Hi, our inspection crews look at masts, bridges and roofs, and they need a better camera drone. I'd like a hexacopter with a stabilised zoom camera under it, and a hand-held ground station with sticks and a live picture. We'd build about 150 sets a year to order. We're a small machining and printing shop: we can't laminate carbon parts here, and everything is put together by hand.

Ready to fly it must stay within 1.5 m across the propeller tips, and weigh under 6 kg with the camera and two batteries. For the van, the aircraft has to go in a 500 mm cube; propellers and landing gear may come off for that. Use the crews' own batteries: 22.2 V, 4,000 mAh, 8C, 166 x 37 x 42 mm, 550 g, EC3 plugs. I want 15 minutes of hover on two with a fifth of the charge left, and space for a third. It should take a 3 g landing. They fly in dry weather only, on dusty sites, up to 40 °C.

The camera is chosen: an 18x block, 58 x 42 x 44 mm, with a 38 mm barrel standing 26 mm out in front, four M2 threads underneath on 20 x 32 mm, 170 g, 12 V, 3 W. It must look from straight down to 25 degrees above the horizon, turn one way for ever, and hold the picture level while the aircraft leans 25 degrees. With the lens level or lower, the landing gear must not be in the shot. Rate the belly mount for 1.5 kg, as other sensors will hang there later. The ground station hangs from the neck, so keep it under 1 kg, and it should run four hours on a charge.

# The design

**Span against the case**

I start with the rotors, because two limits pull on them. Six rotors on a circle of radius R stand R apart. With 20 mm between tips, the span is 3R - 20 mm. At the full 1.5 m, R is 507 mm and the propeller 487 mm. That would hover on about a tenth less power, but the arm has to fit a 500 mm case. I take R = 460 mm and 440 mm propellers, so the span is 920 + 440 = 1,360 mm.

Pull-off arms would pack smallest, but they mean six three-phase connectors to open on every job. I fold the arms down instead and leave the wires whole. The fold pin is 155 mm from the centre. Folded, the aircraft is about 375 mm across and 440 mm high with propellers and legs off. The 507 mm layout would stand 487 mm high and leave 13 mm for padding, so it loses.

I budget 5.2 kg at take-off, or 51 N, which is 8.5 N a rotor. Each rotor gives 22 N at full thrust. If that takes the motor's peak 0.5 N m, hover takes 0.5 x 8.5 / 22 = 0.19 N m, under the rated 0.25. The ideal hover power is 8.5^1.5 / √(2 x 1.2 x 0.152) = 41 W a rotor. If half the electrical power reaches the air, six draw about 490 W. I plan on 23 A. Two packs with a fifth left give 6.4 Ah / 23 A = 16.7 minutes.

**An arm that thrust locks**

Thrust puts 22 N x 305 mm = 6.7 N m on the fold. A latch could carry that, but then a worn latch drops an arm in flight. I let the arm's tongue press up against the roof of its hinge root. The contact is about 24 mm from the 4 mm pin, so it sees some 280 N. An M22 x 1 collar then only keeps the arm from dropping at rest or in a landing, and a squeezed O-ring keeps the collar from turning. The arm is a bought 20 x 18 carbon tube: 22 N x 272 mm over a section modulus of 270 mm³ is 22 MPa.

The roots are bolted between two plates 23 mm apart, which take the arms' bending as push and pull. A load-bearing shell would need the laminating we don't have. The lower plate is 2 mm phenolic laminate, routed: half the density of aluminium, and an insulator under the battery sockets. The upper one is 1.5 mm aluminium, because the six speed controllers give their heat to it through gap pads. The shells are then only covers, thermoformed in ABS, and their walls flare towards the seam so that they leave the mould.

**Getting the legs out of the picture**

Fixed legs wide enough to land on would cross the view at every turn of the camera. Mine swing up 70 degrees from a splay of 21, which brings them level with the belly. In level flight the lowest part of a raised skid is then more than 20 degrees above the camera's horizon.

A servo would have to hold the landing through its gears. With the 1.5 kg payload the aircraft weighs 5.95 kg, of which 5.74 kg stands on the pivots. At 3 g each leg carries 84 N, and 106 mm of offset makes 8.9 N m. I use an M5 screw, whose lead angle of about 3 degrees locks itself, with a brass nut in a slotted fork. The nut sits 14.6 mm from the pivot and the fork leans 35 degrees, so the screw's foot sees 8.9 / 0.0146 x cos 35° = 500 N. With the camera in place of the full payload it is 435 N. A 12 x 3 mm brass bar takes that across two 7075 cheeks: 500 x 24 / 4 / 18 mm³ = 167 MPa. Half-hard C360 yields at about 310 MPa, annealed at only 125, so the order must name the temper. The printed nylon case is left with the leg's own 84 N and 8.9 N m, which it passes to the main plate and the battery tray.

Lifting takes at most 0.105 kg x 9.81 x 0.295 m = 0.30 N m, against 0.37 rated. At 200 rpm the 16.8 mm stroke takes 6.3 s. Propeller wash on the rising skid isn't in that sum; it must be added, and the motor geared lower if the total passes 0.37.

**Camera and mount**

Dust decides for a closed ball over an open cradle. The camera's farthest points lie about 52 mm from the turning centre, so a 116 mm ball with a 1.5 mm wall leaves room. Twelve slots let out the camera's 3 W.

Tilt runs from 120 down to 50 up: in a 25 degree lean, straight down takes 115, and 25 above the horizon takes 25 + 25 = 50. With 30 up, only 5 above the horizon would be left. At the stop, 3 degrees further, the rim round the lens rises 58.9 mm above the turning centre; the gimbal's box starts at 61 mm. Roll has 40 each way. All three axes are direct-drive hollow motors with encoders, since gear play would show at full zoom. The roll motor's 0.05 N m holds about 0.45 kg with its centre 11 mm off the axis, and the tilt motor about 0.3 kg at 16 mm, so the gimbal must be balanced better than that. Endless pan needs a slip ring. Its ways carry 2 A and the gimbal can draw 4.3 A, so several share the supply.

The gimbal hangs from a plate that stands on sixteen rubber balls. Standing loads the balls in compression; hanging would pull their lips out of the holes. At 1.5 kg each carries 0.9 N. If balls tear, the plate drops onto the plates below, and two headed pins keep it there. Four thumb nuts release the gimbal.

**Power and boards**

The packs slide in side by side through a rear door, three bays at 40 mm pitch. Each has a keyed socket and a 40 A fuse. Full thrust on all six rotors would draw 6 x 20 = 120 A, or 60 A from each of two packs. That is nearly twice their 8C rating and risks fire, so the flight board holds the six to 60 A in all from the first moment. Gimbal and electronics can add some 3 A at their peak, which makes 63 A against the 64 A that two packs allow if they share evenly. A single rotor may still take 20 A for 3 s, before its controller falls back to 10.5 A. Packs in parallel must be of like charge. A full one would charge a flat one far too fast, so each feed on the power board has an ideal diode, and the flight board refuses to take off on unequal packs. Separate converters feed 12 V to gimbal and legs, and 5 V to the electronics. Phase wires run inside the arm tubes and bend over a roller at the fold. The satellite aerial sits in a pod on top, away from the power leads.

**Making it, 150 at a time**

That number doesn't pay for injection moulds. The door, tray, yoke covers and retract cases are powder-printed nylon, and the station's case is printed in resin and painted. Hinge parts, cradles and the gimbal's box are turned or milled in 6061. The yoke and camera frame are cut and bent from 5052 sheet. Motors, propellers, tubes, radios, sticks and display are bought.

Assembly starts from the main plate: roots, power board, belly with tray, leg units, then arms. The controller deck goes on next and all its leads plug in from above, so it also lifts off for service. The dome closes the body. The gimbal is built from the camera outward and hung next, before legs, packs and propellers.

The station holds a 7 inch display, sticks and radios. Display and radios draw 5.6 W; 31 Wh through an 85% converter lasts 4.7 hours. Four hours leave 1 W for the rest, which the speakers alone can take, so their volume needs a limit.

**Where it stands**

- Span under 1.5 m: met, 1.36 m.
- 500 mm case: met, about 375 x 340 x 440 mm. The side arms fold only once the legs are off.
- Under 6 kg: to be weighed. I estimate 5.2 kg; leads and fitted boards may add 0.3 kg.
- 15 minutes' hover: to be tested. I expect 16.7, or about 15.4 at 5.5 kg. In 40 °C air that last figure drops to 14.9, a miss, so the mass must come down to 5.4 kg.
- Third pack: met, 37 mm in a 38.8 mm bay. Together with a 1.5 kg payload it makes 6.5 kg; the buyer must say whether crews may choose.
- 3 g landing: to be tested. The screw's bar, if half-hard, holds by calculation; the nylon case and the main plate round it need a drop test.
- 1.5 kg mount: to be tested, with its dampers. With the six rotors held to 60 A, or 10 A each, I expect 22 x (10 / 20)^(2/3) = 13.9 N a rotor, or 1.4 times the weight.
- View and levelling: straight down, level picture and endless pan are met, also in a 25 degree lean. Looking 25 degrees up is met in level flight, and with 50 degrees of travel also in a full lean towards the subject. Both ways the nose must point at the subject, so that the lens looks out between the front arms; 30 degrees aside in level flight, it would look into a propeller. A wide picture will still show their propellers and the belly's edge, which both begin about 10 degrees off the lens's axis in that lean; in level flight the propellers begin at 6. Whether zooming past them will do is still to be asked.
- Landing gear out of shot: met in level flight if the lens sees less than 20 degrees above its axis, which its data sheet has to confirm. If the aircraft leaned 25 degrees to one side and the camera looked that way, the raised skid would drop into the picture. In a lean the flight board therefore turns the nose after the camera, and fast pans wait for it. The skids' ends then lie about 380 mm to the sides and only 140 mm ahead of the lens, more than 60 degrees off its axis, so with that rule it's met in a lean too.
- Dust and 40 °C: to be tested. There are no seals, and the ball's slots and the rotor motors are open; the slots need a filter mesh. The gimbal's board sits in a closed box and the speed controllers under a closed dome, so their heat needs a test as well.
- Station: estimated 0.95 kg. Leads and the parts on its board come on top, so the 1 kg limit and the four hours are both to be tested. If it's too heavy, the case's 2 mm walls must get thinner.

The weak spots are my own trades. The 60 A limit cuts full thrust from 2.3 to 1.4 times the weight with the full payload, and leaves two packs 1 A to spare. Only the flight board keeps that limit: the 40 A fuses lie above the 32 A that a pack may give. If two packs share 52 to 48, one already gives 32.8 A. Each feed needs a current sensor to limit its pack, which isn't in the model yet. Taking the gimbal off also means cutting a cable tie on its lead.

The model below draws the boards bare, so it shows neither the diodes nor the flight board's three rules: the 60 A limit, the check for unequal packs and the nose that follows the camera. I won't release an aircraft until all four have passed a bench test.

design.py (build123d, millimetres) builds the pieces and their assembly, and ends with product, the parts list, where each made piece names the folder of its shop programs. Its other words: bodies: what moves as one, the first standing still; joins: how the copies of a body hold; joints: a tree, each at 0 in the pose drawn; stops: copies that meet at the end of a range; loops: pins that close a linkage; couples: gears, screws, belts and cables; cables: drawn only; order: each copy with the way it comes from, and how far; show: about six seconds of the product at work; beside: lies by the product; limbs: a latch, tab or flap that bends as part of its piece; yearly: how many are made in a year; spec: the ratings, loads, sizes and flows of such a product; drives: what moves each axis; tools: tool points with their payload; balances: it walks, flies, swims or balances. Part 1 of 5:

FILE: design.py
"""Inspection hexacopter with folding arms, retracting legs, a three-axis ball camera, and its ground station. The front is +x."""

import math
from functools import cache

from build123d import *

UP = (Align.CENTER, Align.CENTER, Align.MIN)
DOWN = (Align.CENTER, Align.CENTER, Align.MAX)
AHEAD = (Align.MIN, Align.CENTER)
CUT, KEEP = Mode.SUBTRACT, Mode.INTERSECT
FLIP = Rot(180, 0, 0)
TO_X, TO_BACK, TO_Y, TO_NEAR = Rot(0, 90, 0), Rot(0, -90, 0), Rot(-90, 0, 0), Rot(90, 0, 0)  # turn +z to +x, -x, +y, -y

# Fasteners
PITCH = {2: 0.4, 2.5: 0.45, 3: 0.5, 5: 0.8}
CLEAR = {2: 2.4, 2.2: 2.6, 2.5: 2.9, 2.9: 3.3, 3: 3.4, 5: 5.5}
PILOT = {2.2: 1.7, 2.9: 2.3}
CAP_HEAD = {2: (3.8, 1.5), 2.5: (4.5, 2), 3: (5.5, 2.5)}  # diameter, key
BUTTON_HEAD = {2.5: (4.7, 1.4, 1.5), 3: (5.7, 1.65, 2)}  # diameter, height, key
PAN_HEAD = {2.2: (4.2, 1.8), 2.9: (5.5, 2.4)}  # diameter, height
NUT = {2: (4, 1.6), 2.5: (5, 2), 3: (5.5, 2.4), 6: (8, 2), 7: (10, 2)}  # across flats, height
LOCK_NUT_H = {2: 2.2, 2.5: 2.75, 3: 4}
LEAD_IN, RUNNING = 0.4, 0.03

# Layout
MOTOR_R, ARM_Z = 460, 356
ARM_ANGLES = (330, 30, 90, 150, 210, 270)  # the first two are the front arms
PROP_ANGLES = (64, 58, 70, 121, 126, 0)
DECK_Z, TOP_Z, PLATE_T, BOARD_T = 341, 364, 2, 1.6  # top of the main plate, underside of the top plate
TOP_T = 1.5
SEAM_Z, UPPER_DECK_Z, BELLY_Z = DECK_Z - PLATE_T, TOP_Z + TOP_T, 284

# Shells
DOME_T, DOME_FLANGE_T, SHELL_T, RIM_R, TAB_W, TAB_FLARE = 1.25, 1.4, 1.2, 147, 38, 12
RIM_PLAN = [(136, 0), (134, 24), (128, 48), (116, 68), (95, 81), (69, 95), (46, 108), (23, 124), (0, 134)]  # a quarter of the foot of both shells
RIM_EDGE = [(142, 0), (131, 57.5), (104, 83), (60, 107), (20, 133.5)]  # a quarter of their flange
TUB_PLAN = [(125, 0), (122, 22), (115, 45), (105, 60), (92, 64), (69, 64), (46, 64), (23, 64), (0, 64)]  # a quarter of the tub's floor
DOME_ROWS = [(403, 26, 40, 6, 1), (402, 8, 56, 22, 0.9), (399, -18, 78, 45, 0.7), (393, -51, 101, 71, 0.5), (385, -86, 116, 95, 0.3), (377, -109, 125, 112, 0.15),
             (369, -123, 130, 123, 0.05), (360, -130, 133, 129, 0), (351, -133.6, 134.8, 132.2, 0), (343, -135.4, 135.7, 133.5, 0), (335, -136.4, 136.3, 134.3, 0)]  # height, rear, front, half width, how oval; no bulge over the seam
TUB_ROWS = [(BELLY_Z, 0, 0, 4), (284.6, 0, 0, 2), (286, 0.02, 0, 0.6), (288, 0.06, 0.003, 0), (293, 0.13, 0.007, 0), (302, 0.27, 0.015, 0), (313, 0.43, 0.03, 0), (323, 0.6, 0.09, 0), (329, 0.76, 0.28, 0),
            (332, 0.86, 0.55, 0), (334, 0.93, 0.82, 0), (336, 0.98, 0.96, 0), (339, 1, 1, 0), (343, 1.03, 1.02, 0)]  # height, flare fore and aft, flare sideways, rounding of the floor's edge
HOOD_ROWS = [(84, 44, 378), (104, 31, 376), (122, 20, 372), (138, 15.5, 370), (156, 14.5, 369)]  # radius, half width, top
HOOD_ARCH = [(1.05, 0), (0.98, 0.45), (0.86, 0.72), (0.52, 0.93), (0, 1)]
RIM_SCREW_AT, RIM_SCREW_OUT = (1, 5, 7), 3.2  # points of the plan that have a screw, and its distance from the wall
DOOR_X, DOOR_TOP, DOOR_T, DOOR_GAP = -102, 334, 2, 0.4
DOOR_HINGE_X, DOOR_HINGE_Z, KNUCKLE_R, KNUCKLE_Y, KNUCKLE_W, DOOR_PIN_D = -105, 282.5, 2.6, 40, 6, 2
LATCH_X, LATCH_ROOT_X, LATCH_W, LATCH_T, LATCH_BARB, LATCH_RAMP, LATCH_SWING = -112, -130, 12, 2, 1.8, 60, 7.5  # the door opens at about 11 N
LATCH_RIB, DOOR_TAB = [(-133.3, 331.7), (-130.2, 331.7), (-126, 325), (-125, 315), (-129, 315), (-130.6, 323)], (-136, 24, 321.5)  # the rib behind the latch's root; the finger tab's tip, width and height
LAMP_X, LAMP_Z, LAMP_D, LAMP_NECK, LAMP_NECK_L, LED_SEAT, LAMP_LEAD = -129.5, 306, 20, 14, 4.5, (5.2, 5), (-110, -15)
SWITCH_OPENING, DRAIN_AT, DRAIN_D = (6, 13), (100, 36), 2

# Antenna pod
POD_X, POD_SEAT_Z, POD_SLOPE, POD_SEAT_D, POD_D, POD_T, POD_H = 72, 401, 10, 80, 72, 1.5, 42
POD_SCREW_R, POD_CABLE_D = 27, 12
CAP_PROFILE, CAP_LEAN = [(0, 17.8), (15, 17), (30, 13.6), (38, 9.8), (41, 6), (39.6, 2.6), (34.5, -2)], 2  # radius, height; it rises to the front
POD_BAND, POD_RAMP, CAP_TAB, CAP_BARB = (0.7, 8.5), 0.4, (8, 1, 11), 0.5  # the cap's three tabs snap under a band in the pod, on a 60 degree ramp that a firm pull overcomes
NAV_D, NAV_Z, NAV_SCREW_R, NAV_RELIEF, PATCH = 64, 35, 27.5, 1.5, (25, 25, 4)  # the board stands back where the tabs spring in

# Arm fold, from the collar's inner face
LOCK_R, ROOT_D, TUBE_D, TUBE_BORE = 174, 22, 20, 18
ROOT_X, ROOT_BLOCK_X, ROOT_SCREW_X, ROOT_SCREW_Y, ROOT_THREAD = -76, -44, (-71, -49), 8.5, 7
SLOT_W, ROOF_Z, NOSE_L = 12, 5, 5
FOLD_X, FOLD_Z, FOLD_PIN_D, FOLD_PIN_SEAT, FOLD_PIN_L = -19, -4, 4, 3.97, 18
TONGUE_X, TONGUE_W, SHOULDER_X, WIRE_BORE, WIRE_SLOT_X, BUSH_BORE = -25, 11.9, 1.5, 7, -8, 5.6
LOCK_PITCH, LOCK_TURNS, OFF_TURNS, RELIEF_D, SOCKET_D = 1, 5.5, 15, 20.4, 21.9  # thread M22 x 1
COLLAR_D, COLLAR_L, SPIGOT_D, SPIGOT_L, SPIGOT_BORE = 26, 14, 17.9, 25, 14.5
COLLAR_BORE, COLLAR_THREAD_X, COLLAR_SEAT_X, COLLAR_LIP = ROOT_D + 0.06, NOSE_L + 0.6, 10.7, TUBE_D + 0.2
RECESS_W, COLLAR_RELIEF_D, GRIP_X, GRIP_D, GRIP_CORD = 1.5, 22.2, 12.35, 21.6, 1  # the O-ring that keeps the collar from turning is squeezed 20%
FOLD, BUSH_D, PHASES_D, ROLLER = 90, 6.9, 2.3, (4.1, 11.6, 7)  # three 18 AWG wires lie side by side, and bend over a roller at three times their diameter
BUFFER, BUFFER_BACK, BUFFER_LIP, BUFFER_NOTCH = (10, 16), 4, 2, (22, 3.2)  # a rubber channel on the seam's edge stops the folded arm
FOLD_STOP_R = LOCK_R + FOLD_X - (SOCKET_D / 2 + FOLD_Z)

# Arm tip, from the rotor's axis
TUBE_END, RING_R, RING_BORE_R, RING_H = -27, 26, 22.5, 7
STRAP_X, STRAP_W, STRAP_T, STRAP_SCREW_Y, EAR_H, CLAMP_GAP = (-50, -33), 7, 1.6, 13.7, 4.5, 0.4
RAIL_Y, LUG_R, LUG_D, LUG_ANGLES = 15, 25.5, 7, (35, 142, 218, 325)
ARM_TUBE_L = MOTOR_R + TUBE_END - LOCK_R - COLLAR_L
MOTOR_D, MOTOR_H, BELL_Z, BELL_H, STATOR_D, MOTOR_BASE_D = 47, 32, 10, 18, 41, 37
MOTOR_PCD, MOTOR_SHAFT_D, PROP_SCREW_X = 25, 4, 6  # four M3 on 25, two M3 at 12
MOTOR_BEARING, MOTOR_BEARING_Z = (4, 9, 4), (2, 22)
HUB_D, HUB_H = 22, 3.5
BLADE_ROWS = [(8, 13, 3, 0), (16, 12, 3, 0), (25, 12, 3, 3), (34, 19, 3, 14), (44, 31, 3, 19), (56, 38, 2.9, 19), (74, 40, 2.8, 17), (100, 38, 2.5, 13), (130, 34, 2.1, 10.5), (160, 28, 1.8, 8.5),
              (186, 22, 1.5, 7.5), (204, 17, 1.3, 7), (214, 12, 1.1, 6.5), (220, 4, 0.8, 6)]  # radius, chord, thickness, twist

# Inside the body
PACK_L, PACK_W, PACK_H, PACK_PITCH, PACK_X, PACK_TAB = 166, 37, 42, 40, 2, (20, 16, 1, 14)  # a bay is 2 mm wider and 7 mm higher than its pack; the pull tab's length, width, thickness and height
TRAY_Z, TRAY_FLOOR, TRAY_WALL, TRAY_GUIDE, TRAY_IN, TRAY_X = BELLY_Z + SHELL_T, 4.5, 1.8, 1.2, 59.5, (-101, 90)
TRAY_SCREW_X, TRAY_SCREW_Y, TRAY_RELIEF, TRAY_SINK, TRAY_SINK_D = (-68, -34, 34, 68), 63.6, 1.5, 2.8, 6.4
TRAY_WALL_X, BELT, BELT_SLOT, BELT_X, BELT_Z = -79, (16, 0.8), (3, 17.5), -73, 318  # a hook-and-loop strap draws packs of any length against the front wall
PACK_Z = TRAY_Z + TRAY_FLOOR
PACK_PAD, PACK_PAD_X, PACK_PAD_BEVEL = (20, 110, 10), 60, 5.5  # a pack squeezes it 27%
SIDE_PAD, SIDE_PAD_AT, SIDE_PAD_BEVEL = (12, 20, 3), (31, 308), 2  # squeezed 37%, they press a pack onto its guide; it slides out from all its pads at about 25 N
PACK_Y = (PACK_PITCH + TRAY_GUIDE + PACK_W) / 2
EC3, EC3_X, EC3_Y, EC3_SCREW_X, EC3_OUT = (16, 8.4, 14), -93, (-24, 0, 24), 11.5, 6  # EC3 sockets in panel holders
FUSE, FUSE_X, FUSE_Y, FUSE_SPLAY, FUSE_LEAD_Z, MAIN_LEAD_D = (20, 10, 10), -66, 15, 28, 4, 4  # 12 AWG
CLIP, CLIP_EYE, LAMP_LEAD_D, DECK_CLIP_AT, DOOR_CLIP_AT = (6, 8, 1), 4.7, 1.5, (-97, -12), (-110, -12)
POWER_R, POWER_POST_R, POWER_POST_H = 46, 38, 5
ESC_L, ESC_W, ESC_R, ESC_EAR, ESC_EAR_D, ESC_POST_H, ESC_PAD = 56, 36, 69, (15, 21.5), 7, 4, (24, 32, 3)  # two screws squeeze the pad 17% between the transistors and the top plate
MR30, MR30_AT, MR30_GRIP = (13, 6, 12), (78, 31), 10  # MR30 sockets for the motors' phases
TOP_R, TOP_VALLEY_R, TOP_WINDOW_R, WINDOW_D = 109, 84, 60, 26
FLIGHT_W, FLIGHT_PAD, FLIGHT_PAD_AT = 56, (10, 10, 4), 21
RADIO, RECEIVER_X = (36, 24, 6), -88
PANEL_X, PANEL_Z, PANEL_SIZE, PANEL_SCREW_Y = 102.5, 290.6, (23, 54), 23
SWITCH_AT, USB_AT, JACK_AT = (108, 0), (106, 13), (97, 0)
SLIDE, SLIDE_LEVER, SLIDE_TRAVEL = (8.6, 4.4, 4.7), (2, 2, 4), 2
USB, JACK, PLUG_GRIP, PLUG_TIGHT = (3, 7.6, 6), (7, 20, 6), 8, 0.05

# Legs, from the pivot
SKID_Y, FOOT_D, FOOT_L, SKID_L, SKID_D, SKID_BORE, FOOT_END, FOOT_GRIP = 190, 27, 42, 416, 14, 12, 6, 0.5
SKID_Z, PIVOT_Z, SPLAY, SWING = FOOT_D / 2, 289, 21, 70
PIVOT_Y = SKID_Y - (PIVOT_Z - SKID_Z) * math.tan(math.radians(SPLAY))
LEG_L = (PIVOT_Z - SKID_Z) / math.cos(math.radians(SPLAY))
LEG_TOP, LEG_BOLT_Z, LEG_BOLT_HOLE, LEG_END = -19, -28, 3.2, 9  # the tube's upper end, its bolt, the bolt's hole, and its lower end above the skid
TEE_D, TEE_H, TEE_BOLT_Z, TEE_RING_D, TEE_WAIST, TEE_NOTCH, TEE_PLAY = 25, 29, 23, 20, (23.5, 19.5), (10, -4.5), 0.1  # the waist's diameter and top; the width and top of the notch between the rings
TUBE_PLUG_L, TUBE_PLUG_PLAY = 10, 0.3  # plugs in the tubes take the bolts' squeeze
CRANK, FORK_L, FORK_W, FORK_GAP, HEAD_W, HEAD_Z, CLEVIS_Z, LEG_HOLLOW = 12, 16.3, 10, 12.4, 20, -10, -6, (13, 29)
FORK_ANGLE = 180 - SWING / 2 - SPLAY
NUT_Z = CRANK * math.tan(math.radians(SWING / 2))
BARREL_D, BARREL_L, TRUNNION_D, NUT_L, MAGNET, MAGNET_X = 8, 12, 5, 28, (3, 2), 3.9
LEAD_D, LEAD_FOOT_Z, LEAD_THREAD_Z, LEAD_HUB_Z, LEAD_TOP_Z, LEAD_HUB_D, JOURNAL_D, GRUB_Z = 5, -15, -13.2, 13, 22.7, 8, 3.5, 19.5
LEAD_RELIEF_D, LEAD_BORE, LEAD_BORE_Z, MAGNET_HOLE = 3.8, 3.02, 14.6, (3.1, 2.2)
CHEEK_T, CHEEK_SIDE = 3, [(-21, -20.5), (-4.5, -20.5), (5.5, -7), (6, 14), (-21, 14)]  # two metal cheeks in each case tie the pivot, the nut's guides and the screw's foot together
THRUST_PAD, CHEEK_PLAY = (12, 3), 0.1  # a bar from cheek to cheek takes the 435 N of a 3 g landing from the screw's foot, at 145 MPa
CHEEK_GLUE, CHEEK_ROOM = 0.1, 0.3  # a cheek's bond line on the case's wall, and its room at the inner lip of its seat
PEG_X, PEG_Y, PEG_D, PEG_LUG = 10, 52, 6, (9, 5)  # pegs in the tray's floor tie the two cases against the legs' splay
CASE_W, CASE_IN, CASE_R, GEARBOX_Z, PIVOT_PIN = 32, 10.3, 5, 25.5, (4, 28)
CASE_TOP = SEAM_Z - PIVOT_Z
CASE_SIDE = [(-24, -20.5), (-2, -20.5), (8, -8), (9, 12), (20, 39), (20, CASE_TOP), (-24, CASE_TOP)]
CASE_SCREWS, CASE_TOP_SCREWS = [(1, 21), (13, 35)], [(10, -13), (10, 6)]  # across the halves (y, z); from the main plate (x, y)
N20, N20_SHAFT = (12, 10, 24), (3, 10)
RETRACT_BOARD, RETRACT_BOARD_Y, RETRACT_BOARD_Z = (16, 36, 1), -22, 5.5

# Damper mount
STANDOFF_X, STANDOFF_Y, STANDOFF_D, STANDOFF_WAIST, STANDOFF_END, STANDOFF_THREAD = (70, 85), 50, 7.5, 4.5, 4, 7
CROSS_Z, HANGER_Z = 251, 265  # undersides of the cross plates and of the X plate
DAMPER_X, DAMPER_Y, DAMPER_D, DAMPER_NECK, DAMPER_PAD_R = (66, 88), (68, 86), 15, 7, 8
CLUSTER = (sum(DAMPER_X) / 2, sum(DAMPER_Y) / 2)
STANDOFF_L, DAMPER_H = BELLY_Z - CROSS_Z - PLATE_T, HANGER_Z - CROSS_Z - PLATE_T
CROSS_WINDOW, CROSS_BRIDGE, CROSS_HOLE, TIE, TIE_Y, GIMBAL_LEAD_D = 13, 7, (11, 60), (2.5, 1), 26, 4
CATCH_L, CATCH_D, CATCH_HEAD, CATCH_THREAD = 20, 4.5, 9, 7
MOUNT_D, MOUNT_WAIST, MOUNT_BORE, MOUNT_H, MOUNT_FLOOR, MOUNT_SCREW_R, MOUNT_THREAD = 52, 47, 36, 14, 2.5, 21, 8
MOUNT_PLATE, STUD, STUD_AT, THUMB_NUT = (52, 94), (5, 12), (17, 39), (20, 11.5, 10, 5)  # the thumb nut's diameter and height, and those of its neck
RING_BODY, RING_FLANGE = (12.5, 19), (34, 2)  # slip ring

# Gimbal
PAN = dict(base_d=46, base_h=13, bell_d=42, h=32.5, bore=13, bearing=(15, 21, 4), screw=3, screw_r=14)
SMALL = dict(base_d=33, base_h=8, bell_d=33, h=23, bore=6.5, bearing=(8, 12, 3.5), screw=2.5, screw_r=9.5)  # roll and tilt
PAN_Z = HANGER_Z - PLATE_T - MOUNT_H
BOX_TOP, BOX_H, BOX_X, BOX_W, BOX_WALL, BOX_ROOF, FLOOR_T = PAN_Z - PAN["h"], 26, -92, 46, 1.5, 2.5, 2.5
BOX_Z = BOX_TOP - BOX_H - FLOOR_T
BOX_SCREWS = [(x, y) for x in (-88.5, -26) for y in (-19, 19)]  # put in from above, once the harness is plugged in
BOX_SINK_D, BOX_SINK = 4.3, 3.5  # heads and tips lie flush
BOSS_D, BOSS_H, M2_THREAD = 42, 8, 5.5
GIMBAL_BOARD, GIMBAL_BOARD_X, GIMBAL_POST_X, GIMBAL_POST_H = [(-31, 20), (22.5, 20), (22.5, 15), (43, 15)], -53, 24, 6  # half of its outline
HARNESS_HOLE, HARNESS_BORE, ROLL_LEAD_HOLE = 9, 7, 7  # the harness's plugs, at most four-way SH and 5.7 across corners, pass every bore one by one
AERIAL_AT, AERIAL_FOOT_Z, AERIAL_LOBE, AERIAL_LEAN, COAX_AT, COAX_D, COAX_HOLE = (-47, -20, 146), 157, (5, 6.3, 0.8), 45, (-27, -13.5), 1.8, 5  # a lobe's radius, distance from the hub and wire
BALL_X, BALL_Z, BALL_D, BALL_T, BALL_FLAT, TILT = 21, 119, 116, 1.5, 52, 13
CRANK_SIDE = [(-22, 0), (-42, 0), (-42, -10), (-68.5, -23), (-68.5, -50), (-51, -38), (-46, -38), (-46, -80), (-42, -80), (-42, -42), (-38, -31), (-13, -12.5), (-13, -9), (-22, -9)]  # x, z under the box
CRANK_DUCT = [(-24, -9), (-39.5, -9), (-39.5, -12), (-62, -23), (-62, -39), (-52, -33), (-45, -33), (-45, -39), (-38, -39), (-38, -34), (-41, -30), (-24, -17)]
CRANK_W, CRANK_WEB_X, CRANK_SCREWS, CRANK_WIRE_X = 22, -46, [(x, y) for x in (-26, -37) for y in (-6.5, 6.5)], -31.5
CRANK_WEB, CRANK_DUCT_DEPTH, CRANK_THREAD, CRANK_WIRE_DEPTH, CRANK_BORE, CRANK_COVER_T = 4, 16.5, 6.5, 12, 8, 1
CRANK_COVER_SCREWS = [(-65.2, -42.5), (-20, -13)]
YOKE_H, YOKE_IN, YOKE_T, YOKE_BEND_R, YOKE_HUB_D, YOKE_KNEE, YOKE_BACK_Y = 22, 53, 3, 4, 43, -64, 27
YOKE_BORE, YOKE_SLOT_W, YOKE_SLOT_PAST, YOKE_SLOT_X = 9, 4, 7, -48  # the harness lies in two slots: from the middle to past the first bend, and along the far arm
TILT_DOWN, TILT_UP, STOP_R, STOP_SPARE = 120, 50, 17, 3  # a screw in the near hub runs in an arc slot of the ball, and stops it just past its range
YOKE_X = CRANK_WEB_X - SMALL["h"] - BALL_X
COVER_X, COVER_H, COVER_WALL, COVER_SCREW_X, M2_SEAT = -60, 4.2, 1.2, (-55.5, 13.5), 3.2
TAIL_D, TAIL_L, TAIL_FLANGE_D, TAIL_FLANGE_Z, TAIL_SCREW_Z = 29, 16.5, 32, (2, 4), 10.5
SNOUT_D, SNOUT_BASE_D, SNOUT_X, LENS_D, WINDOW = 47, 64, 56, 36, (40, 2)
VENT_ROWS, VENT_COUNT, VENT_PITCH, VENT_W, VENT_L, VENT_RIB = (143, 295), 6, 6, 2.4, 30, (2, 1)  # the angle at which each row begins; the width and height of the ribs between them
BALL_SCREW_ANGLES, BALL_SCREW_R, BALL_POST_X = (75, 200, 270), 50, 24
FRAME_T, FRAME_Y, FRAME_Z, FRAME_W, FRAME_EAR = 1.5, YOKE_IN - SMALL["h"], -23, 30, 29
ZOOM, ZOOM_X, BARREL = (58, 42, 44), -36, (38, 48)
ZOOM_SCREWS, IMU_SCREW_Y, IMU_BOARD, CLINCH = [(x, y) for x in (-10, 10) for y in (-16, 16)], 8, (30, 26), (4.2, 6)
IDLER_BEARING, IDLER_FLANGE, IDLER_SCREW_R, IDLER_END, FRAME_BUSH_L = (8, 16, 5), (30, 3), 12.3, 52, 3
STUB_D, STUB_FLANGE, STUB_SCREW_R, STUB_HOLE = 7.98, (19, 1.5), 7, 3.2  # the stub slides in its bearing, and floats on its screws into line with the motor before they are tightened

# Ground station: x to the right, y up, z out of the face
STATION_AT, ST_W, ST_H, ST_D, ST_SPLIT, ST_T = (350, -160), 332, 164, 38, -20, 2
GLASS, DISPLAY, SCREEN_Y = (166, 119, 1.2), (162, 106, 7), 12
STICK_X, STICK_Y, BEZEL_D, WELL_D, LOBE_R, LOBE_W, BEZEL_SCREW_R, STICK_PIVOT, STICK_TILT = 121, 16.5, 69, 53, 30.5, 20, 30.5, -13, 24
STRIP_X, STRIP_Y, STRIP, TOGGLE_X, KNOB_X = 123, 62, (67, 19), (146, 131), (114.5, 98.5)
TOGGLE_L, PADDLE, DRESS_NUT, KNOB_TURN, KNOB_TICKS = (10, 17), (4, 1.6), (12, 3), 150, (7.6, 15, 0.6)  # the outer and inner levers; the radius, number and diameter of a knob's ticks
EYE_X, EYE_Y = 92, (47, -21)
TRIM_Y, TRIM_L, TRIM_W, TRIM_DISH_D, TRIM_KEY = -40, 26, 6.5, 29, 9.5
BUTTON_X, BUTTON_Y, BUTTON_D = 97.5, -34, 13
GRILLE_Y, SPEAKER_Y, SPEAKER = -65, -67, (20, 4)
LABEL_AT, LABEL, MIC_AT = (-69, -61), (33, 8), (4, -50)
SLIDER_AT, SLIDER, PIPE_X = (61, -65), (23, 11), 44
RIB_X, RIB = 57, (20, 120, 4)  # two ribs on the back
ST_FOOT_X, ST_FOOT, ST_PANELS, ST_PANEL_DEPTH = 141, (16, 20), [(0, 64, -27), (-101, 60, -23), (101, 60, -23)], 0.6  # two feet on the back; the middle, width and front of three sunk panels in the lower edge
CREST_Z, START_X, ROD_X, MUSHROOM_X, GEAR_SWITCH_X = -28, -121, -64, 68, 124
ROD_D, ROD_L, ROD_HINGE, MUSHROOM_D, MUSHROOM_Z, MUSHROOM_H = 8, 87, 23, 36, 39, 20
ST_BOARD, ST_BOARD_Y, ST_BOARD_Z, TACT_H, KEY_TRAVEL, KEY_FLOAT = (286, 54), -50, -9.5, 5, 0.25, 0.3
ST_POSTS = [(s * x, y) for x, y in ((103, -53), (138, -28), (42, -52)) for s in (-1, 1)]
ST_SCREWS = [(s * x, y) for x, y in ((156, 46), (153, -68), (30, 75)) for s in (-1, 1)]
ST_PACK, ST_PACK_Y, ST_RADIO_AT, CHARGE_AT = (56, 68, 19), 15, (62, 45), (0, -50)

# Where the leads meet the boards, in each board's own x and y
FEED_R, PACK_FEED, RETRACT_PORT, BELLY_PORT, LAMP_PORT = 34, (-31, -37, 5.5), (11.4, 38), (38, 0), (-20, 0)  # power board
ESC_IN, ESC_OUT = (-17, 5), (20, 0)
NAV_PORT, RECEIVER_PORT, BUS_PORT = (23, 0), (0, 23), (-23, 0)  # flight board
PANEL_PORT = (1, 0)
RING_PORT, ARM_PORT, VIDEO_PORT = (39.9, 0), (25, -11.6), (-17, 14)  # gimbal board
IMU_PORT = (-9, 0)
LOOM_X, STICK_PORT_X, CREST_PORT_X, RADIO_PORT_X, DISPLAY_PORT_X, ST_PORT_Y = 122, 104, 84, 62, 22, 22  # station board

# Places
ARMS = [Rot(0, 0, a) * Pos(0, 0, ARM_Z) for a in ARM_ANGLES]
LOCKS = [arm * Pos(LOCK_R, 0, 0) for arm in ARMS]
TIPS = [arm * Pos(MOTOR_R, 0, 0) for arm in ARMS]
ESCS = [arm * Pos(ESC_R, 0, TOP_Z + ESC_POST_H - ARM_Z) for arm in ARMS]
MOTORS = [tip * Pos(0, 0, -RING_H) for tip in TIPS]
BELLS = [Pos(motor.position) * Rot(0, 0, a) for motor, a in zip(MOTORS, PROP_ANGLES)]
RETRACTS = [Rot(0, 0, a) * Pos(0, PIVOT_Y, PIVOT_Z) for a in (0, 180)]
LEGS = [r * Rot(SPLAY, 0, 0) for r in RETRACTS]
TEES = [leg * Pos(0, 0, -LEG_L) for leg in LEGS]
POD = Pos(POD_X, 0, POD_SEAT_Z)
POD_TILT = Rot(0, POD_SLOPE, 0)
ROLL = Pos(BALL_X, 0, BALL_Z)
BALL = ROLL * Rot(0, TILT, 0)
STATION = Pos(*STATION_AT, ST_H / 2) * TO_NEAR
CHARGE = Pos(*CHARGE_AT, -ST_D) * FLIP


def polar(r, angle):
    return r * math.cos(math.radians(angle)), r * math.sin(math.radians(angle))


def bolt_circle(r, count=4, start=45):
    return [polar(r, start + k * 360 / count) for k in range(count)]


def spots(points, z=0, turn=Location()):
    """Places of screws at height z: heads up, or as turned."""
    return [Pos(x, y, z) * turn for x, y in points]


def each(frames, places):
    return [frame * place for frame in frames for place in places]


def flat(places):
    return [(p.position.X, p.position.Y) for p in places]


def all_round(quarter):
    half = quarter + [(-x, y) for x, y in quarter[-2::-1]]
    return half + [(x, -y) for x, y in half[-2:0:-1]]


def grown(ring, by):
    ways = [Vector(b[1] - a[1], a[0] - b[0]).normalized() for a, b in zip(ring[-1:] + ring, ring[1:] + ring[:1])]
    return [(x + by * w.X, y + by * w.Y) for (x, y), w in zip(ring, ways)]


RIM_SCREWS = [(a * x, b * y) for x, y in (grown(all_round(RIM_PLAN), RIM_SCREW_OUT)[k] for k in RIM_SCREW_AT) for a in (1, -1) for b in (1, -1)]
ROOT_FOOT_SCREWS = [(x, s * ROOT_SCREW_Y) for x in ROOT_SCREW_X for s in (-1, 1)]
ROOT_TOP_SCREWS = ROOT_FOOT_SCREWS[:2]
STRAP_SCREWS = [(x, s * STRAP_SCREW_Y) for x in STRAP_X for s in (-1, 1)]
LUGS = [polar(LUG_R, a) for a in LUG_ANGLES]
MOTOR_SCREWS = bolt_circle(MOTOR_PCD / 2)
PROP_SCREWS = [(-PROP_SCREW_X, 0), (PROP_SCREW_X, 0)]
TRAY_SCREWS = [(x, s * TRAY_SCREW_Y) for x in TRAY_SCREW_X for s in (-1, 1)]
RETRACT_SCREWS = flat(each(RETRACTS, spots([(s * x, y) for x, y in CASE_TOP_SCREWS for s in (-1, 1)])))
EC3_SCREWS = [(EC3_X + s * EC3_SCREW_X, y) for y in EC3_Y for s in (-1, 1)]
PEGS = [(a * PEG_X, b * PEG_Y) for a in (1, -1) for b in (1, -1)]
DRAINS = [(DRAIN_AT[0], s * DRAIN_AT[1]) for s in (-1, 1)]
ESC_HOLES = [(ESC_EAR[0], s * ESC_EAR[1]) for s in (-1, 1)]
STUDS = [(a * STUD_AT[0], b * STUD_AT[1]) for a in (1, -1) for b in (1, -1)]
POWER_POSTS = [polar(POWER_POST_R, a) for a in (60, 120, 240, 300)]
STANDOFFS = [(a * x, b * STANDOFF_Y) for a in (1, -1) for x in STANDOFF_X for b in (1, -1)]
DAMPERS = [(a * x, b * y) for a in (1, -1) for b in (1, -1) for x in DAMPER_X for y in DAMPER_Y]
CATCHES = [CLUSTER, (-CLUSTER[0], -CLUSTER[1])]
MOUNT_SCREWS = bolt_circle(MOUNT_SCREW_R)
PAN_SCREWS, SMALL_SCREWS = bolt_circle(PAN["screw_r"]), bolt_circle(SMALL["screw_r"])
PAN_LEAD, ROLL_LEAD, IDLER_SCREWS = (PAN["screw_r"], 0), (SMALL["screw_r"], 0), bolt_circle(IDLER_SCREW_R, 4, 0)
POD_SCREWS, NAV_SCREWS = bolt_circle(POD_SCREW_R, 3, 60), bolt_circle(NAV_SCREW_R, 3, 0)
PANEL_SCREWS = [(PANEL_X, s * PANEL_SCREW_Y) for s in (-1, 1)]
GIMBAL_POSTS = [(GIMBAL_BOARD_X + s * GIMBAL_POST_X, 0) for s in (-1, 1)]
BALL_POSTS = [Pos(s * BALL_POST_X, FRAME_Y, 0) * TO_Y for s in (-1, 1)]
BALL_SCREWS = [Pos(x, 0, z) * TO_Y for x, z in (polar(BALL_SCREW_R, a) for a in BALL_SCREW_ANGLES)]
STICKS = [(s * STICK_X, STICK_Y) for s in (-1, 1)]
BEZEL_SCREWS = bolt_circle(BEZEL_SCREW_R)
TOGGLES, KNOBS = ([(s * x, STRIP_Y) for s in (-1, 1) for x in row] for row in (TOGGLE_X, KNOB_X))
EYES = [(s * EYE_X, y) for s in (-1, 1) for y in EYE_Y]
TRIMS, BUTTONS = [(s * STICK_X, TRIM_Y) for s in (-1, 1)], [(s * BUTTON_X, BUTTON_Y) for s in (-1, 1)]
TACTS = [(x + u, y + v) for x, y in TRIMS for u, v in bolt_circle(TRIM_KEY, 4, 0)] + BUTTONS
START, ROD, MUSHROOM, GEAR_SWITCH = (Pos(x, ST_H / 2, CREST_Z) * TO_Y for x in (START_X, ROD_X, MUSHROOM_X, GEAR_SWITCH_X))


# Features that many pieces share. They work on the part that is being built.
def drill(places, d, depth):
    with Locations(*places):
        Cylinder(d / 2, depth, align=DOWN, mode=CUT)


def tap(places, d, depth):
    """A blind thread, with the core hole two pitches deeper."""
    drill(places, d, depth)
    drill(places, d - PITCH[d], depth + 2 * PITCH[d])


def posts(places, d, height):
    with Locations(*places):
        Cylinder(d / 2, height, align=DOWN)


def block(x, y, z, mode=Mode.ADD):
    """A box between two values of each axis."""
    with Locations((sum(x) / 2, sum(y) / 2, sum(z) / 2)):
        Box(abs(x[1] - x[0]), abs(y[1] - y[0]), abs(z[1] - z[0]), mode=mode)


def both(half):
    return -half, half


def turned(profile, axis=Axis.Z, mode=Mode.ADD):
    """Revolves a list of (radius, distance along the axis)."""
    plane = Plane(origin=axis.position, x_dir=(0, 1, 0) if axis.direction.X else (1, 0, 0), z_dir=Vector((0, 1, 0) if axis.direction.X else (1, 0, 0)).cross(axis.direction))
    with BuildSketch(plane) as section:
        with BuildLine():
            Polyline(profile, close=True)
        make_face()
    revolve(section.sketch, axis, mode=mode)


def outline(points, radius=0):
    with BuildSketch() as sketch:
        with BuildLine():
            Polyline(points, close=True)
        make_face()
        if radius:
            fillet(sketch.vertices(), radius)
    return sketch.sketch


def skin(rings, wall=0):
    """A smooth solid through level rings of points, from its closed end to its open one; with wall, the room inside it."""
    up = 1 if rings[0][0].Z > rings[-1][0].Z else -1
    wires = []
    for k, ring in enumerate(rings):
        before, after = rings[max(k - 1, 0)], rings[min(k + 1, len(rings) - 1)]
        inward = [(after[i] - before[i]).cross(ring[(i + 1) % len(ring)] - ring[i - 1]).normalized() * -up for i in range(len(ring))]
        if k in (0, len(rings) - 1):
            inward = [Vector(v.X, v.Y, -up) if k else Vector(0, 0, -up) for v in inward]
        wires.append(Wire([Edge.make_spline([p + v * wall for p, v in zip(ring, inward)], periodic=True, parameters=list(range(len(ring) + 1)))]))
    return Solid.make_loft(wires)


# Standard parts
def key_socket(top, key, depth):
    with BuildSketch(Plane.XY.offset(top)) as socket:
        RegularPolygon(key / 2, 6, major_radius=False)
    extrude(socket.sketch, -depth, mode=CUT)


@cache
def make_cap_screw(d, length):
    head, key = CAP_HEAD[d]
    with BuildPart() as screw:
        turned([(0, -length), (0.38 * d, -length), (d / 2, 0.12 * d - length), (d / 2, 0), (head / 2, 0), (head / 2, 0.9 * d), (head / 2 - 0.1 * d, d), (0, d)])
        key_socket(d, key, 0.55 * d)
    return screw.part


@cache
def make_button_screw(d, length):
    head, height, key = BUTTON_HEAD[d]
    with BuildPart() as screw:
        turned([(0, -length), (0.38 * d, -length), (d / 2, 0.12 * d - length), (d / 2, 0), (head / 2, 0), (head / 2, 0.15 * height), (0.4 * head, 0.62 * height), (0.22 * head, height), (0, height)])
        key_socket(height, key, 0.6 * height)
    return screw.part


@cache
def make_tapping_screw(d, length):
    head, height = PAN_HEAD[d]
    with BuildPart() as screw:
        turned([(0, -length), (0.1 * d, -length), (d / 2, 0.8 * d - length), (d / 2, 0), (head / 2, 0), (head / 2, 0.58 * height), (head / 3, height), (0, height)])
        with Locations((0, 0, height)), PolarLocations(0, 2, angular_range=180):
            Box(head / 2, 0.2 * d, height / 2, align=DOWN, mode=CUT)
    return screw.part


def make_set_screw(d, length):
    with BuildPart() as screw:
        Cylinder(d / 2, length, align=DOWN)
        chamfer(screw.edges().sort_by(Axis.Z)[0], 0.12 * d)
        key_socket(0, d / 2, 0.45 * d)
    return screw.part


@cache
def make_nut(d):
    flats, height = NUT[d]
    with BuildPart() as nut:
        with BuildSketch():
            RegularPolygon(flats / 2, 6, major_radius=False)
            Circle(d / 2, mode=CUT)
        extrude(amount=height)
    return nut.part


@cache
def make_lock_nut(d):
    flats, height = NUT[d]
    with BuildPart() as nut:
        add(make_nut(d))
        turned([(d / 2, height), (0.47 * flats, height), (0.4 * flats, LOCK_NUT_H[d]), (d / 2, LOCK_NUT_H[d])])
    return nut.part


def make_stud(d, length):
    """A clinch stud: z = 0 is flush with the sheet's far face."""
    with BuildPart() as stud:
        Cylinder(d / 2, length, align=UP)
        chamfer(stud.edges().sort_by(Axis.Z)[-1], 0.12 * d)
    return stud.part


def make_thumb_nut():
    d, height, neck_d, neck_h = THUMB_NUT
    with BuildPart() as nut:
        turned([(STUD[0] / 2, 0), (neck_d / 2, 0), (neck_d / 2, neck_h), (d / 2, neck_h), (d / 2, height), (STUD[0] / 2, height)])
        with BuildSketch(Plane.XY.offset(neck_h)), PolarLocations(d / 2, 30):
            Rectangle(0.8, 0.8, rotation=45)  # knurl
        extrude(amount=height - neck_h, mode=CUT)
    return nut.part


def make_o_ring(bore, cord):
    with BuildPart() as ring:
        Torus((bore + cord) / 2, cord / 2)
    return ring.part


def make_cable_clip():
    """The lead runs along x."""
    with BuildPart() as clip:
        Box(*CLIP, align=UP)
        with BuildSketch(Plane.YZ) as jaw:
            Rectangle(LAMP_LEAD_D + 2, CLIP_EYE + LAMP_LEAD_D, align=(Align.CENTER, Align.MIN))
            with Locations((0, CLIP_EYE)):
                Circle(LAMP_LEAD_D / 2, mode=CUT)
                Rectangle(0.6 * LAMP_LEAD_D, LAMP_LEAD_D, align=(Align.CENTER, Align.MIN), mode=CUT)
        extrude(jaw.sketch, CLIP[0] / 4, both=True)
    return clip.part


def make_cable_tie(rail):
    """Drawn round a rail of the cross plate and the lead that lies on it, along y."""
    width, thick = TIE
    with BuildPart() as tie:
        with BuildSketch(Plane.XZ):
            for by, mode in ((thick, Mode.ADD), (0, CUT)):
                side, top = rail / 2 + by, PLATE_T + GIMBAL_LEAD_D + by
                add(outline([(-side, -by), (side, -by), (side, PLATE_T + by / 3), (0.3 * GIMBAL_LEAD_D + by / 2, top), (-0.3 * GIMBAL_LEAD_D - by / 2, top), (-side, PLATE_T + by / 3)]), mode=mode)
        extrude(amount=width / 2, both=True)
        block((-rail / 2 - 3.6, -rail / 2), both(2.35), (-thick, 5 - thick))  # head
    return tie.part


@cache
def make_pin(d, length):
    with BuildPart() as pin:
        Cylinder(d / 2, length, align=UP)
        chamfer(pin.edges().filter_by(GeomType.CIRCLE), 0.1 * d)
    return pin.part


@cache
def make_sleeve(bore, d, length):
    """Carbon tubes, bearing rings, spacers, clinch standoffs."""
    with BuildPart() as sleeve:
        with BuildSketch():
            Circle(d / 2)
            Circle(bore / 2, mode=CUT)
        extrude(amount=length)
    return sleeve.part


@cache
def make_pad(length, width, height):
    """Foam pads, potted modules, fuses and the patch aerial."""
    with BuildPart() as pad:
        with BuildSketch():
            RectangleRounded(length, width, 1.5)
        extrude(amount=height)
    return pad.part


def make_led():
    with BuildPart() as led:
        Cylinder(2.9, 1, align=UP)
        Cylinder(2.5, 8.6, align=UP)
        fillet(led.edges().sort_by(Axis.Z)[-1], 2.4)
        Box(3, 0.5, 4, align=DOWN)
    return led.part


def make_slide_switch():
    with BuildPart() as switch:
        Box(*SLIDE, align=UP)
        with Locations((0, 0, SLIDE[2])):
            Box(SLIDE_LEVER[0] + SLIDE_TRAVEL + 0.1, SLIDE_LEVER[1] + 0.1, 1.5, align=DOWN, mode=CUT)
    return switch.part


def make_slide_lever():
    with BuildPart() as lever:
        with Locations((SLIDE_TRAVEL / 2, 0, SLIDE[2] - 1.45)):
            Box(SLIDE_LEVER[0], SLIDE_LEVER[1], SLIDE_LEVER[2] + 1.45, align=UP)
    return lever.part


@cache
def make_socket(length, width, height, wall):
    """A socket whose mouth looks to +z, keyed by one cut corner."""
    with BuildPart() as socket:
        Box(length, width, height, align=UP)
        with BuildSketch(Plane.XY.offset(height)) as mouth:
            Rectangle(length - 2 * wall, width - 2 * wall)
            chamfer(mouth.vertices().sort_by_distance((length, width))[0], wall)
        extrude(amount=-0.6 * height, mode=CUT)
    return socket.part


@cache
def make_plug(length, width, height, wall, grip):
    """The plug of that socket, standing on its mouth."""
    with BuildPart() as plug:
        with BuildSketch() as nose:
            Rectangle(length - 2 * wall + PLUG_TIGHT, width - 2 * wall + PLUG_TIGHT)
            chamfer(nose.vertices().sort_by_distance((length, width))[0], wall)
        extrude(amount=-0.55 * height)
        with BuildSketch():
            RectangleRounded(length, width, 1)
        extrude(amount=grip)
    return plug.part


def make_pack_socket():
    with BuildPart() as socket:
        add(make_socket(*EC3, 1))
        fillet(socket.edges().filter_by(Axis.Z).sort_by(SortBy.LENGTH)[-4:], 1.5)
        with BuildSketch(Plane.XY.offset(EC3[2] - EC3_OUT)):
            SlotCenterToCenter(2 * EC3_SCREW_X, 6)
            Rectangle(EC3[0] - 1, EC3[1], mode=CUT)
            with Locations((-EC3_SCREW_X, 0), (EC3_SCREW_X, 0)):
                Circle(1.25, mode=CUT)
        extrude(amount=-4)
    return socket.part


def make_pack():
    length, width, thick, height = PACK_TAB
    with BuildPart() as pack:
        Box(PACK_L, PACK_W, PACK_H, align=UP)
        fillet(pack.edges().filter_by(Axis.X), 3)
        block((-PACK_L / 2 - length, -PACK_L / 2), both(width / 2), (height, height + thick))
    return pack.part


def make_pack_pad(size, bevel):
    """z = 0 is the face that sticks; the packs come from -x."""
    with BuildPart() as pad:
        Box(*size, align=DOWN)
        chamfer(pad.edges().filter_by(Axis.Y).group_by(Axis.Z)[0].sort_by(Axis.X)[0], bevel)
    return pad.part


def make_pack_strap():
    """Behind the packs, and round a bar of each side wall."""
    (width, thick), behind, bar = BELT, PACK_X - PACK_L / 2, BELT_X - BELT_SLOT[0] / 2
    with BuildPart() as strap:
        for side in (-1, 1):
            block((behind - thick, bar + thick), (side * (TRAY_IN - thick), side * (TRAY_IN + TRAY_WALL + thick)), both(width / 2))
            block((behind, bar), (side * TRAY_IN, side * (TRAY_IN + TRAY_WALL)), both(width / 2), CUT)
        block((behind - thick, behind), both(TRAY_IN), both(width / 2))
    return strap.part


def make_fold_buffer():
    """x = 0 is the face that the arm meets, z = 0 the seam."""
    depth, length = BUFFER
    with BuildPart() as channel:
        block((-depth, 0), both(length / 2), (-SHELL_T - BUFFER_LIP, PLATE_T + BUFFER_LIP))
        fillet(channel.edges().filter_by(Axis.Y).group_by(Axis.X)[-1], 1)
        block((-depth, -BUFFER_BACK), both(length / 2), (-SHELL_T, PLATE_T), CUT)
    return channel.part


def make_video_aerial():
    """A cloverleaf about z = 0, on a bracket whose foot looks to +y."""
    (radius, out, wire), top, reach = AERIAL_LOBE, AERIAL_FOOT_Z - AERIAL_AT[2], -CRANK_W / 2 - AERIAL_AT[1]
    with BuildPart() as aerial:
        with PolarLocations(out, 3, -90), Locations(Rot(AERIAL_LEAN, 0, 0)):
            Torus(radius, wire / 2)
        posts([Pos(0, 0, top)], 4, top + 2)
        block(both(2.5), (-2.5, reach), (top - 3, top + 3))
        block(both(5), (reach - 1.5, reach), (top - 4, top + 4))
    return aerial.part


# Rotor motor and propeller; z = 0 is the motor's foot
def make_motor_base():
    bore, seat, _ = MOTOR_BEARING
    with BuildPart() as base:
        turned([(0, 0), (MOTOR_BASE_D / 2 - 2, 0), (MOTOR_BASE_D / 2, 2), (MOTOR_BASE_D / 2, BELL_Z - 0.5), (MOTOR_BASE_D / 2 - 1.5, BELL_Z - 0.5), (MOTOR_BASE_D / 2 - 1.5, 5), (7, 5), (7, MOTOR_H - 6), (0, MOTOR_H - 6)])
        with PolarLocations(MOTOR_PCD / 2, 4):
            Cylinder(3.5, 2 * BELL_Z, mode=CUT)
        block((-MOTOR_D, -10), both(2.5), (4.5, BELL_Z), CUT)  # the leads leave here
        drill(spots(MOTOR_SCREWS, 5), 3, 5)
        Cylinder(bore / 2 + 1.5, MOTOR_H, align=UP, mode=CUT)
        drill([Pos(0, 0, MOTOR_BEARING_Z[0] + MOTOR_BEARING[2]), Pos(0, 0, MOTOR_H - 4)], seat, MOTOR_BEARING_Z[0] + MOTOR_BEARING[2])
    return base.part


def make_motor_windings():
    with BuildPart() as stator:
        with BuildSketch(Plane.XY.offset(BELL_Z)):
            Circle(10)
            with PolarLocations(14, 18):
                SlotOverall(11, 3.4)
            Circle(7, mode=CUT)
        extrude(amount=BELL_H - 1)
        with BuildSketch(Plane.XY.offset(BELL_Z + 1.5)):
            Circle(STATOR_D / 2)
            Circle(STATOR_D / 2 - 1.5, mode=CUT)
        extrude(amount=14)
    return stator.part


def make_motor_ring():
    with BuildPart() as ring:
        with BuildSketch(Plane.XY.offset(BELL_Z)):
            Circle(MOTOR_D / 2)
            Circle(MOTOR_D / 2 - 1.2, mode=CUT)
        extrude(amount=BELL_H)
        with BuildSketch(Plane.XY.offset(BELL_Z + 1.5)):
            with PolarLocations(STATOR_D / 2 + 0.3, 24):
                Rectangle(1.6, 4.2, align=AHEAD)  # magnets
        extrude(amount=14)
    return ring.part


def make_motor_bell():
    top, shaft = BELL_Z + BELL_H, MOTOR_SHAFT_D / 2 - 0.02
    with BuildPart() as bell:
        turned([(0, 0.9), (3, 0.9), (3, 1.9), (shaft, 1.9), (shaft, MOTOR_H - 5.9), (3, MOTOR_H - 5.9), (3, MOTOR_H - 4.6), (9, MOTOR_H - 4.6), (9, top + 1.6), (MOTOR_D / 2 - 4, top + 1), (MOTOR_D / 2 - 3, top), (MOTOR_D / 2, top),
                (MOTOR_D / 2 - 3, top + 2.6), (9, MOTOR_H - 0.6), (9, MOTOR_H), (shaft, MOTOR_H), (shaft, MOTOR_H + HUB_H), (0, MOTOR_H + HUB_H)])
        with BuildSketch(Plane.XY.offset(top)):
            with PolarLocations(0, 5, 36):
                add(outline([(10, -3), (19, -8), (20.5, 0), (19, 8), (10, 3)], 1.2))
            with PolarLocations(16.5, 5):
                SlotOverall(8, 2.6)
        extrude(amount=4, mode=CUT)
        drill(spots(PROP_SCREWS, MOTOR_H), 3, 5)
    return bell.part


def make_propeller(hand):
    """hand 1 turns anticlockwise, seen from above; -1 clockwise."""
    sections = []
    for r, chord, thick, twist in BLADE_ROWS:
        lead = Vector(r, hand * (min(chord / 2, 6) + 0.25 * max(chord - 12, 0)), HUB_H / 2 + 0.12 * chord * math.sin(math.radians(twist)))
        back, up = Vector(0, -hand * math.cos(math.radians(twist)), -math.sin(math.radians(twist))), Vector(0, -hand * math.sin(math.radians(twist)), math.cos(math.radians(twist)))
        foil = [(0, 0), (0.08, 0.38), (0.35, 0.5), (0.75, 0.32), (1, 0), (0.75, -0.26), (0.35, -0.48), (0.08, -0.38)]
        sections.append(Wire([Edge.make_spline([lead + back * (u * chord) + up * (v * thick) for u, v in foil], periodic=True, parameters=list(range(9)))]))
    with BuildPart() as propeller:
        Cylinder(HUB_D / 2, HUB_H, align=UP)
        with PolarLocations(0, 2):
            add(Solid.make_loft(sections))
        drill([Pos(0, 0, HUB_H + 1)], MOTOR_SHAFT_D, HUB_H + 2)
        drill(spots(PROP_SCREWS, HUB_H + 1), 3.2, HUB_H + 2)
    return propeller.part

# Gear motor of a leg; its front is z = 0, its shaft points to +z
def make_gear_motor():
    width, depth, length = N20
    with BuildPart() as motor:
        Box(width, depth, 9, align=DOWN)
        with BuildSketch():
            Circle(width / 2)
            Rectangle(width, depth, mode=KEEP)
        extrude(amount=-length)
        Cylinder(2, 0.8, align=UP)
        posts([Pos(0, 0, -length)], 5, 1)
        with Locations((-4, 0, -length), (4, 0, -length)):
            Box(0.4, 1.8, 3, align=DOWN)
        drill([Pos(0, 0, 1)], N20_SHAFT[0] + 0.06, 5.5)
    return motor.part


def make_gear_motor_shaft():
    d, length = N20_SHAFT
    with BuildPart() as shaft:
        posts([Pos(0, 0, length)], d, length + 4.4)
        block(both(d), (d / 2 - 0.5, d), (1, length), CUT)
    return shaft.part


# Gimbal motors; z = 0 is the stator's face, the rotor's face is z = h
def make_gimbal_stator(base_d, base_h, bell_d, h, bore, bearing, screw, screw_r):
    _, seat, width = bearing
    with BuildPart() as stator:
        turned([(base_d / 2 - 0.5, 0), (base_d / 2, 0.5), (base_d / 2, base_h), (base_d / 2 - 1, base_h), (base_d / 2 - 1, 5), (seat / 2 + 1, 5), (seat / 2 + 1, h - 5.5),
                (seat / 2, h - 5.5), (seat / 2, h - 5.5 - width), (bearing[0] / 2 + 1, h - 5.5 - width), (bearing[0] / 2 + 1, 1.5 + width), (seat / 2, 1.5 + width), (seat / 2, 0)])
        drill(spots(bolt_circle(screw_r), 5), screw, 5)
    return stator.part


def make_gimbal_windings(base_d, base_h, bell_d, h, bore, bearing, screw, screw_r):
    inner, outer = bearing[1] / 2 + 1, bell_d / 2 - 2.8
    with BuildPart() as windings:
        with BuildSketch(Plane.XY.offset(base_h + 1)):
            Circle(inner + 1.5)
            with PolarLocations((inner + outer) / 2, 12):
                SlotOverall(outer - inner, 0.48 * inner)
            Circle(inner, mode=CUT)
        extrude(amount=h - base_h - 6.5)
    return windings.part


def make_gimbal_encoder(base_d, base_h, bell_d, h, bore, bearing, screw, screw_r):
    with BuildPart() as encoder:
        with BuildSketch(Plane.XY.offset(5.5)):
            Circle(base_d / 2 - 1)
            Circle(bearing[1] / 2 + 1, mode=CUT)
        extrude(amount=0.8)
        with Locations((bell_d / 2 - 3.5, 0, 6.3)):
            Box(3, 4, 1, align=UP)  # Hall chip under the magnets' ends
    return encoder.part


def make_gimbal_rotor(base_d, base_h, bell_d, h, bore, bearing, screw, screw_r):
    shaft = bearing[0] / 2 - 0.02
    with BuildPart() as rotor:
        turned([(bore / 2, 0.4), (shaft + 0.8, 0.4), (shaft + 0.8, 1.4), (shaft, 1.4), (shaft, h - 5.4), (shaft + 0.8, h - 5.4), (shaft + 0.8, h - 5), (bell_d / 2 - 2.5, h - 5), (bell_d / 2 - 2.5, base_h + 0.5),
                (bell_d / 2, base_h + 0.5), (bell_d / 2, h - 0.5), (bell_d / 2 - 0.5, h), (bore / 2, h)])
        drill(spots(bolt_circle(screw_r), h), screw, 5)
    return rotor.part


def gimbal_bearings(size):
    return [Pos(0, 0, z) for z in (1.5, size["h"] - 5.5 - size["bearing"][2])]


def make_disc(d, thickness):
    """The camera's window, magnets, screw covers, the light pipe."""
    with BuildPart() as disc:
        Cylinder(d / 2, thickness, align=UP)
    return disc.part


def make_slip_ring():
    with BuildPart() as ring:
        Cylinder(RING_FLANGE[0] / 2, RING_FLANGE[1], align=UP)
        Cylinder(RING_BODY[0] / 2, RING_BODY[1], align=DOWN)
        drill([Pos(0, 0, 10 - RING_BODY[1])], 7.9, 10)
        drill([Pos(0, 0, 10 - RING_BODY[1])], 9.1, 8)
        drill(spots([*PAN_SCREWS, PAN_LEAD], RING_FLANGE[1]), CLEAR[3], RING_FLANGE[1])
    return ring.part


def make_slip_ring_rotor():
    with BuildPart() as rotor:
        posts([Pos(0, 0, 9.9 - RING_BODY[1])], 7.8, 15)
        posts([Pos(0, 0, 9.9 - RING_BODY[1])], 9, 7.8)
    return rotor.part


def make_damper():
    neck, half = DAMPER_NECK / 2, DAMPER_H / 2
    with BuildPart() as damper:
        with BuildSketch(Plane.XZ):
            with BuildLine():
                lip = Polyline((5, half), (neck, half), (neck, half + PLATE_T), (5.5, half + PLATE_T), (5, half + PLATE_T + 1.2), (2, half + PLATE_T + 1.2), (2, half - 1.5))
                mirror(lip, Plane.XZ)
                ThreePointArc((5, half), (DAMPER_D / 2, 0), (5, -half))
                ThreePointArc((2, half - 1.5), (DAMPER_D / 2 - 2, 0), (2, 1.5 - half))
            make_face()
        revolve(axis=Axis.Z)
    return damper.part


def make_zoom_block():
    with BuildPart() as camera:
        block((ZOOM_X, ZOOM_X + ZOOM[0]), both(ZOOM[1] / 2), (FRAME_Z, FRAME_Z + ZOOM[2]))
        chamfer(camera.edges().filter_by(Axis.X).group_by(Axis.Z)[-1], 4)
        turned([(0, 0), (BARREL[0] / 2, 0), (BARREL[0] / 2, BARREL[1]), (LENS_D / 2 - 2, BARREL[1]), (LENS_D / 2 - 4, BARREL[1] - 3), (0, BARREL[1] - 1)], Axis.X)
        drill(spots(ZOOM_SCREWS, FRAME_Z, FLIP), 2, 5)
    return camera.part


# Body. Shells and plates are built about the aircraft's upright axis.
def dome_rings():
    rings = []
    for z, rear, front, half, oval in DOME_ROWS:
        units = [Vector(x / RIM_PLAN[0][0], y / RIM_PLAN[-1][1]) for x, y in all_round(RIM_PLAN)]
        units = [u * (1 - oval) + u.normalized() * oval for u in units]
        rings.append([Vector((front + rear) / 2 + u.X * (front - rear) / 2, u.Y * half, z) for u in units])
    return rings


def tub_rings():
    return [[Vector(a + (x - a) * along, b + (y - b) * across, z) for (a, b), (x, y) in zip(grown(all_round(TUB_PLAN), -edge), all_round(RIM_PLAN))] for z, along, across, edge in TUB_ROWS]


def hood(wall):
    """The fairing that runs from the dome out over an arm's root."""
    wires, arch = [], HOOD_ARCH + [(-a, b) for a, b in HOOD_ARCH[-2::-1]]
    for r, half, top in HOOD_ROWS:
        foot = DECK_Z - 6 - wall
        points = [(r + wall * (r == HOOD_ROWS[0][0]) - (wall + 4 * b) * (r == HOOD_ROWS[-1][0]), (half - wall) * a, foot + (top - wall - foot) * b) for a, b in arch]
        wires.append(Wire([Edge.make_spline(points, parameters=list(range(len(points)))), Edge.make_line(points[-1], points[0])]))
    return Solid.make_loft(wires)


@cache
def upper_skin(wall=0):
    with BuildPart() as seat:
        Cone(POD_SEAT_D / 2 + 8 - wall, POD_SEAT_D / 2 - wall * 0.65, 18, align=DOWN)
        fillet(seat.edges().sort_by(Axis.Z)[-1], 2.5 - wall)
    with BuildPart() as body:
        add(skin(dome_rings(), wall))
        with PolarLocations(0, len(ARMS), ARM_ANGLES[0]):
            add(hood(wall))
        with Locations(POD * POD_TILT * Pos(0, 0, -wall)):
            add(seat.part)
    return body.part


@cache
def lower_skin(wall=0):
    return skin(tub_rings(), wall)


@cache
def rim_outline():
    """The seam's flange, with a tab under each arm."""
    nose, shoulder, *flank = RIM_EDGE
    with BuildSketch() as rim:
        with BuildLine():
            ThreePointArc((shoulder[0], -shoulder[1]), nose, shoulder)
            mirror([Line(shoulder, flank[0]), ThreePointArc(flank), Line(flank[-1], (0, flank[-1][1]))], Plane.XZ)
            mirror(about=Plane.YZ)
        make_face()
        with PolarLocations(RIM_R, len(ARMS), ARM_ANGLES[0]):
            add(outline([(0, -TAB_W / 2), (0, TAB_W / 2), (-TAB_W, TAB_W / 2 + TAB_FLARE), (-TAB_W, -TAB_W / 2 - TAB_FLARE)], 4))
        fillet([v for edge in rim.edges().filter_by(GeomType.CIRCLE) if edge.radius > TAB_W for v in edge.vertices()], 3.5)
    return rim.sketch


@cache
def notched_rim():
    """The same, with a notch for each fold buffer."""
    width, radius = BUFFER_NOTCH
    with BuildSketch() as rim:
        add(rim_outline())
        with PolarLocations(FOLD_STOP_R - BUFFER_BACK, len(ARMS), ARM_ANGLES[0]):
            RectangleRounded(width, width, radius, align=AHEAD, mode=CUT)
    return rim.sketch


def make_upper_shell():
    with BuildPart() as shell:
        with BuildSketch(Plane.XY.offset(DECK_Z)):
            Circle(RIM_R + 20)
        extrude(amount=DOME_FLANGE_T)
        add(upper_skin())
        add(upper_skin(DOME_T), mode=CUT)
        with BuildSketch(Plane.XY.offset(DECK_Z)):
            add(rim_outline())
        extrude(amount=80, mode=KEEP)
        drill(spots(RIM_SCREWS, DECK_Z + 2), CLEAR[2], 3)
        drill(each([POD * POD_TILT], spots(POD_SCREWS, 1)), CLEAR[2.9], 3)
        drill([POD * POD_TILT * Pos(0, 0, 1)], POD_CABLE_D, 3)
    return shell.part


@cache
def belly_openings():
    with BuildSketch() as openings:
        for place, (length, width, _) in ((JACK_AT, JACK), (USB_AT, USB)):
            with Locations(place):
                RectangleRounded(length + 1.4, width + 1.4, 1.5)
        with Locations(SWITCH_AT):
            RectangleRounded(*SWITCH_OPENING, 1.5)
    return openings.sketch


@cache
def case_plan(play=0):
    with BuildSketch() as plan:
        with Locations((0, (CASE_SIDE[0][0] + CASE_SIDE[-2][0]) / 2)):
            RectangleRounded(CASE_W + 2 * play, CASE_SIDE[-2][0] - CASE_SIDE[0][0] + 2 * play, CASE_R + play)
    return plan.sketch
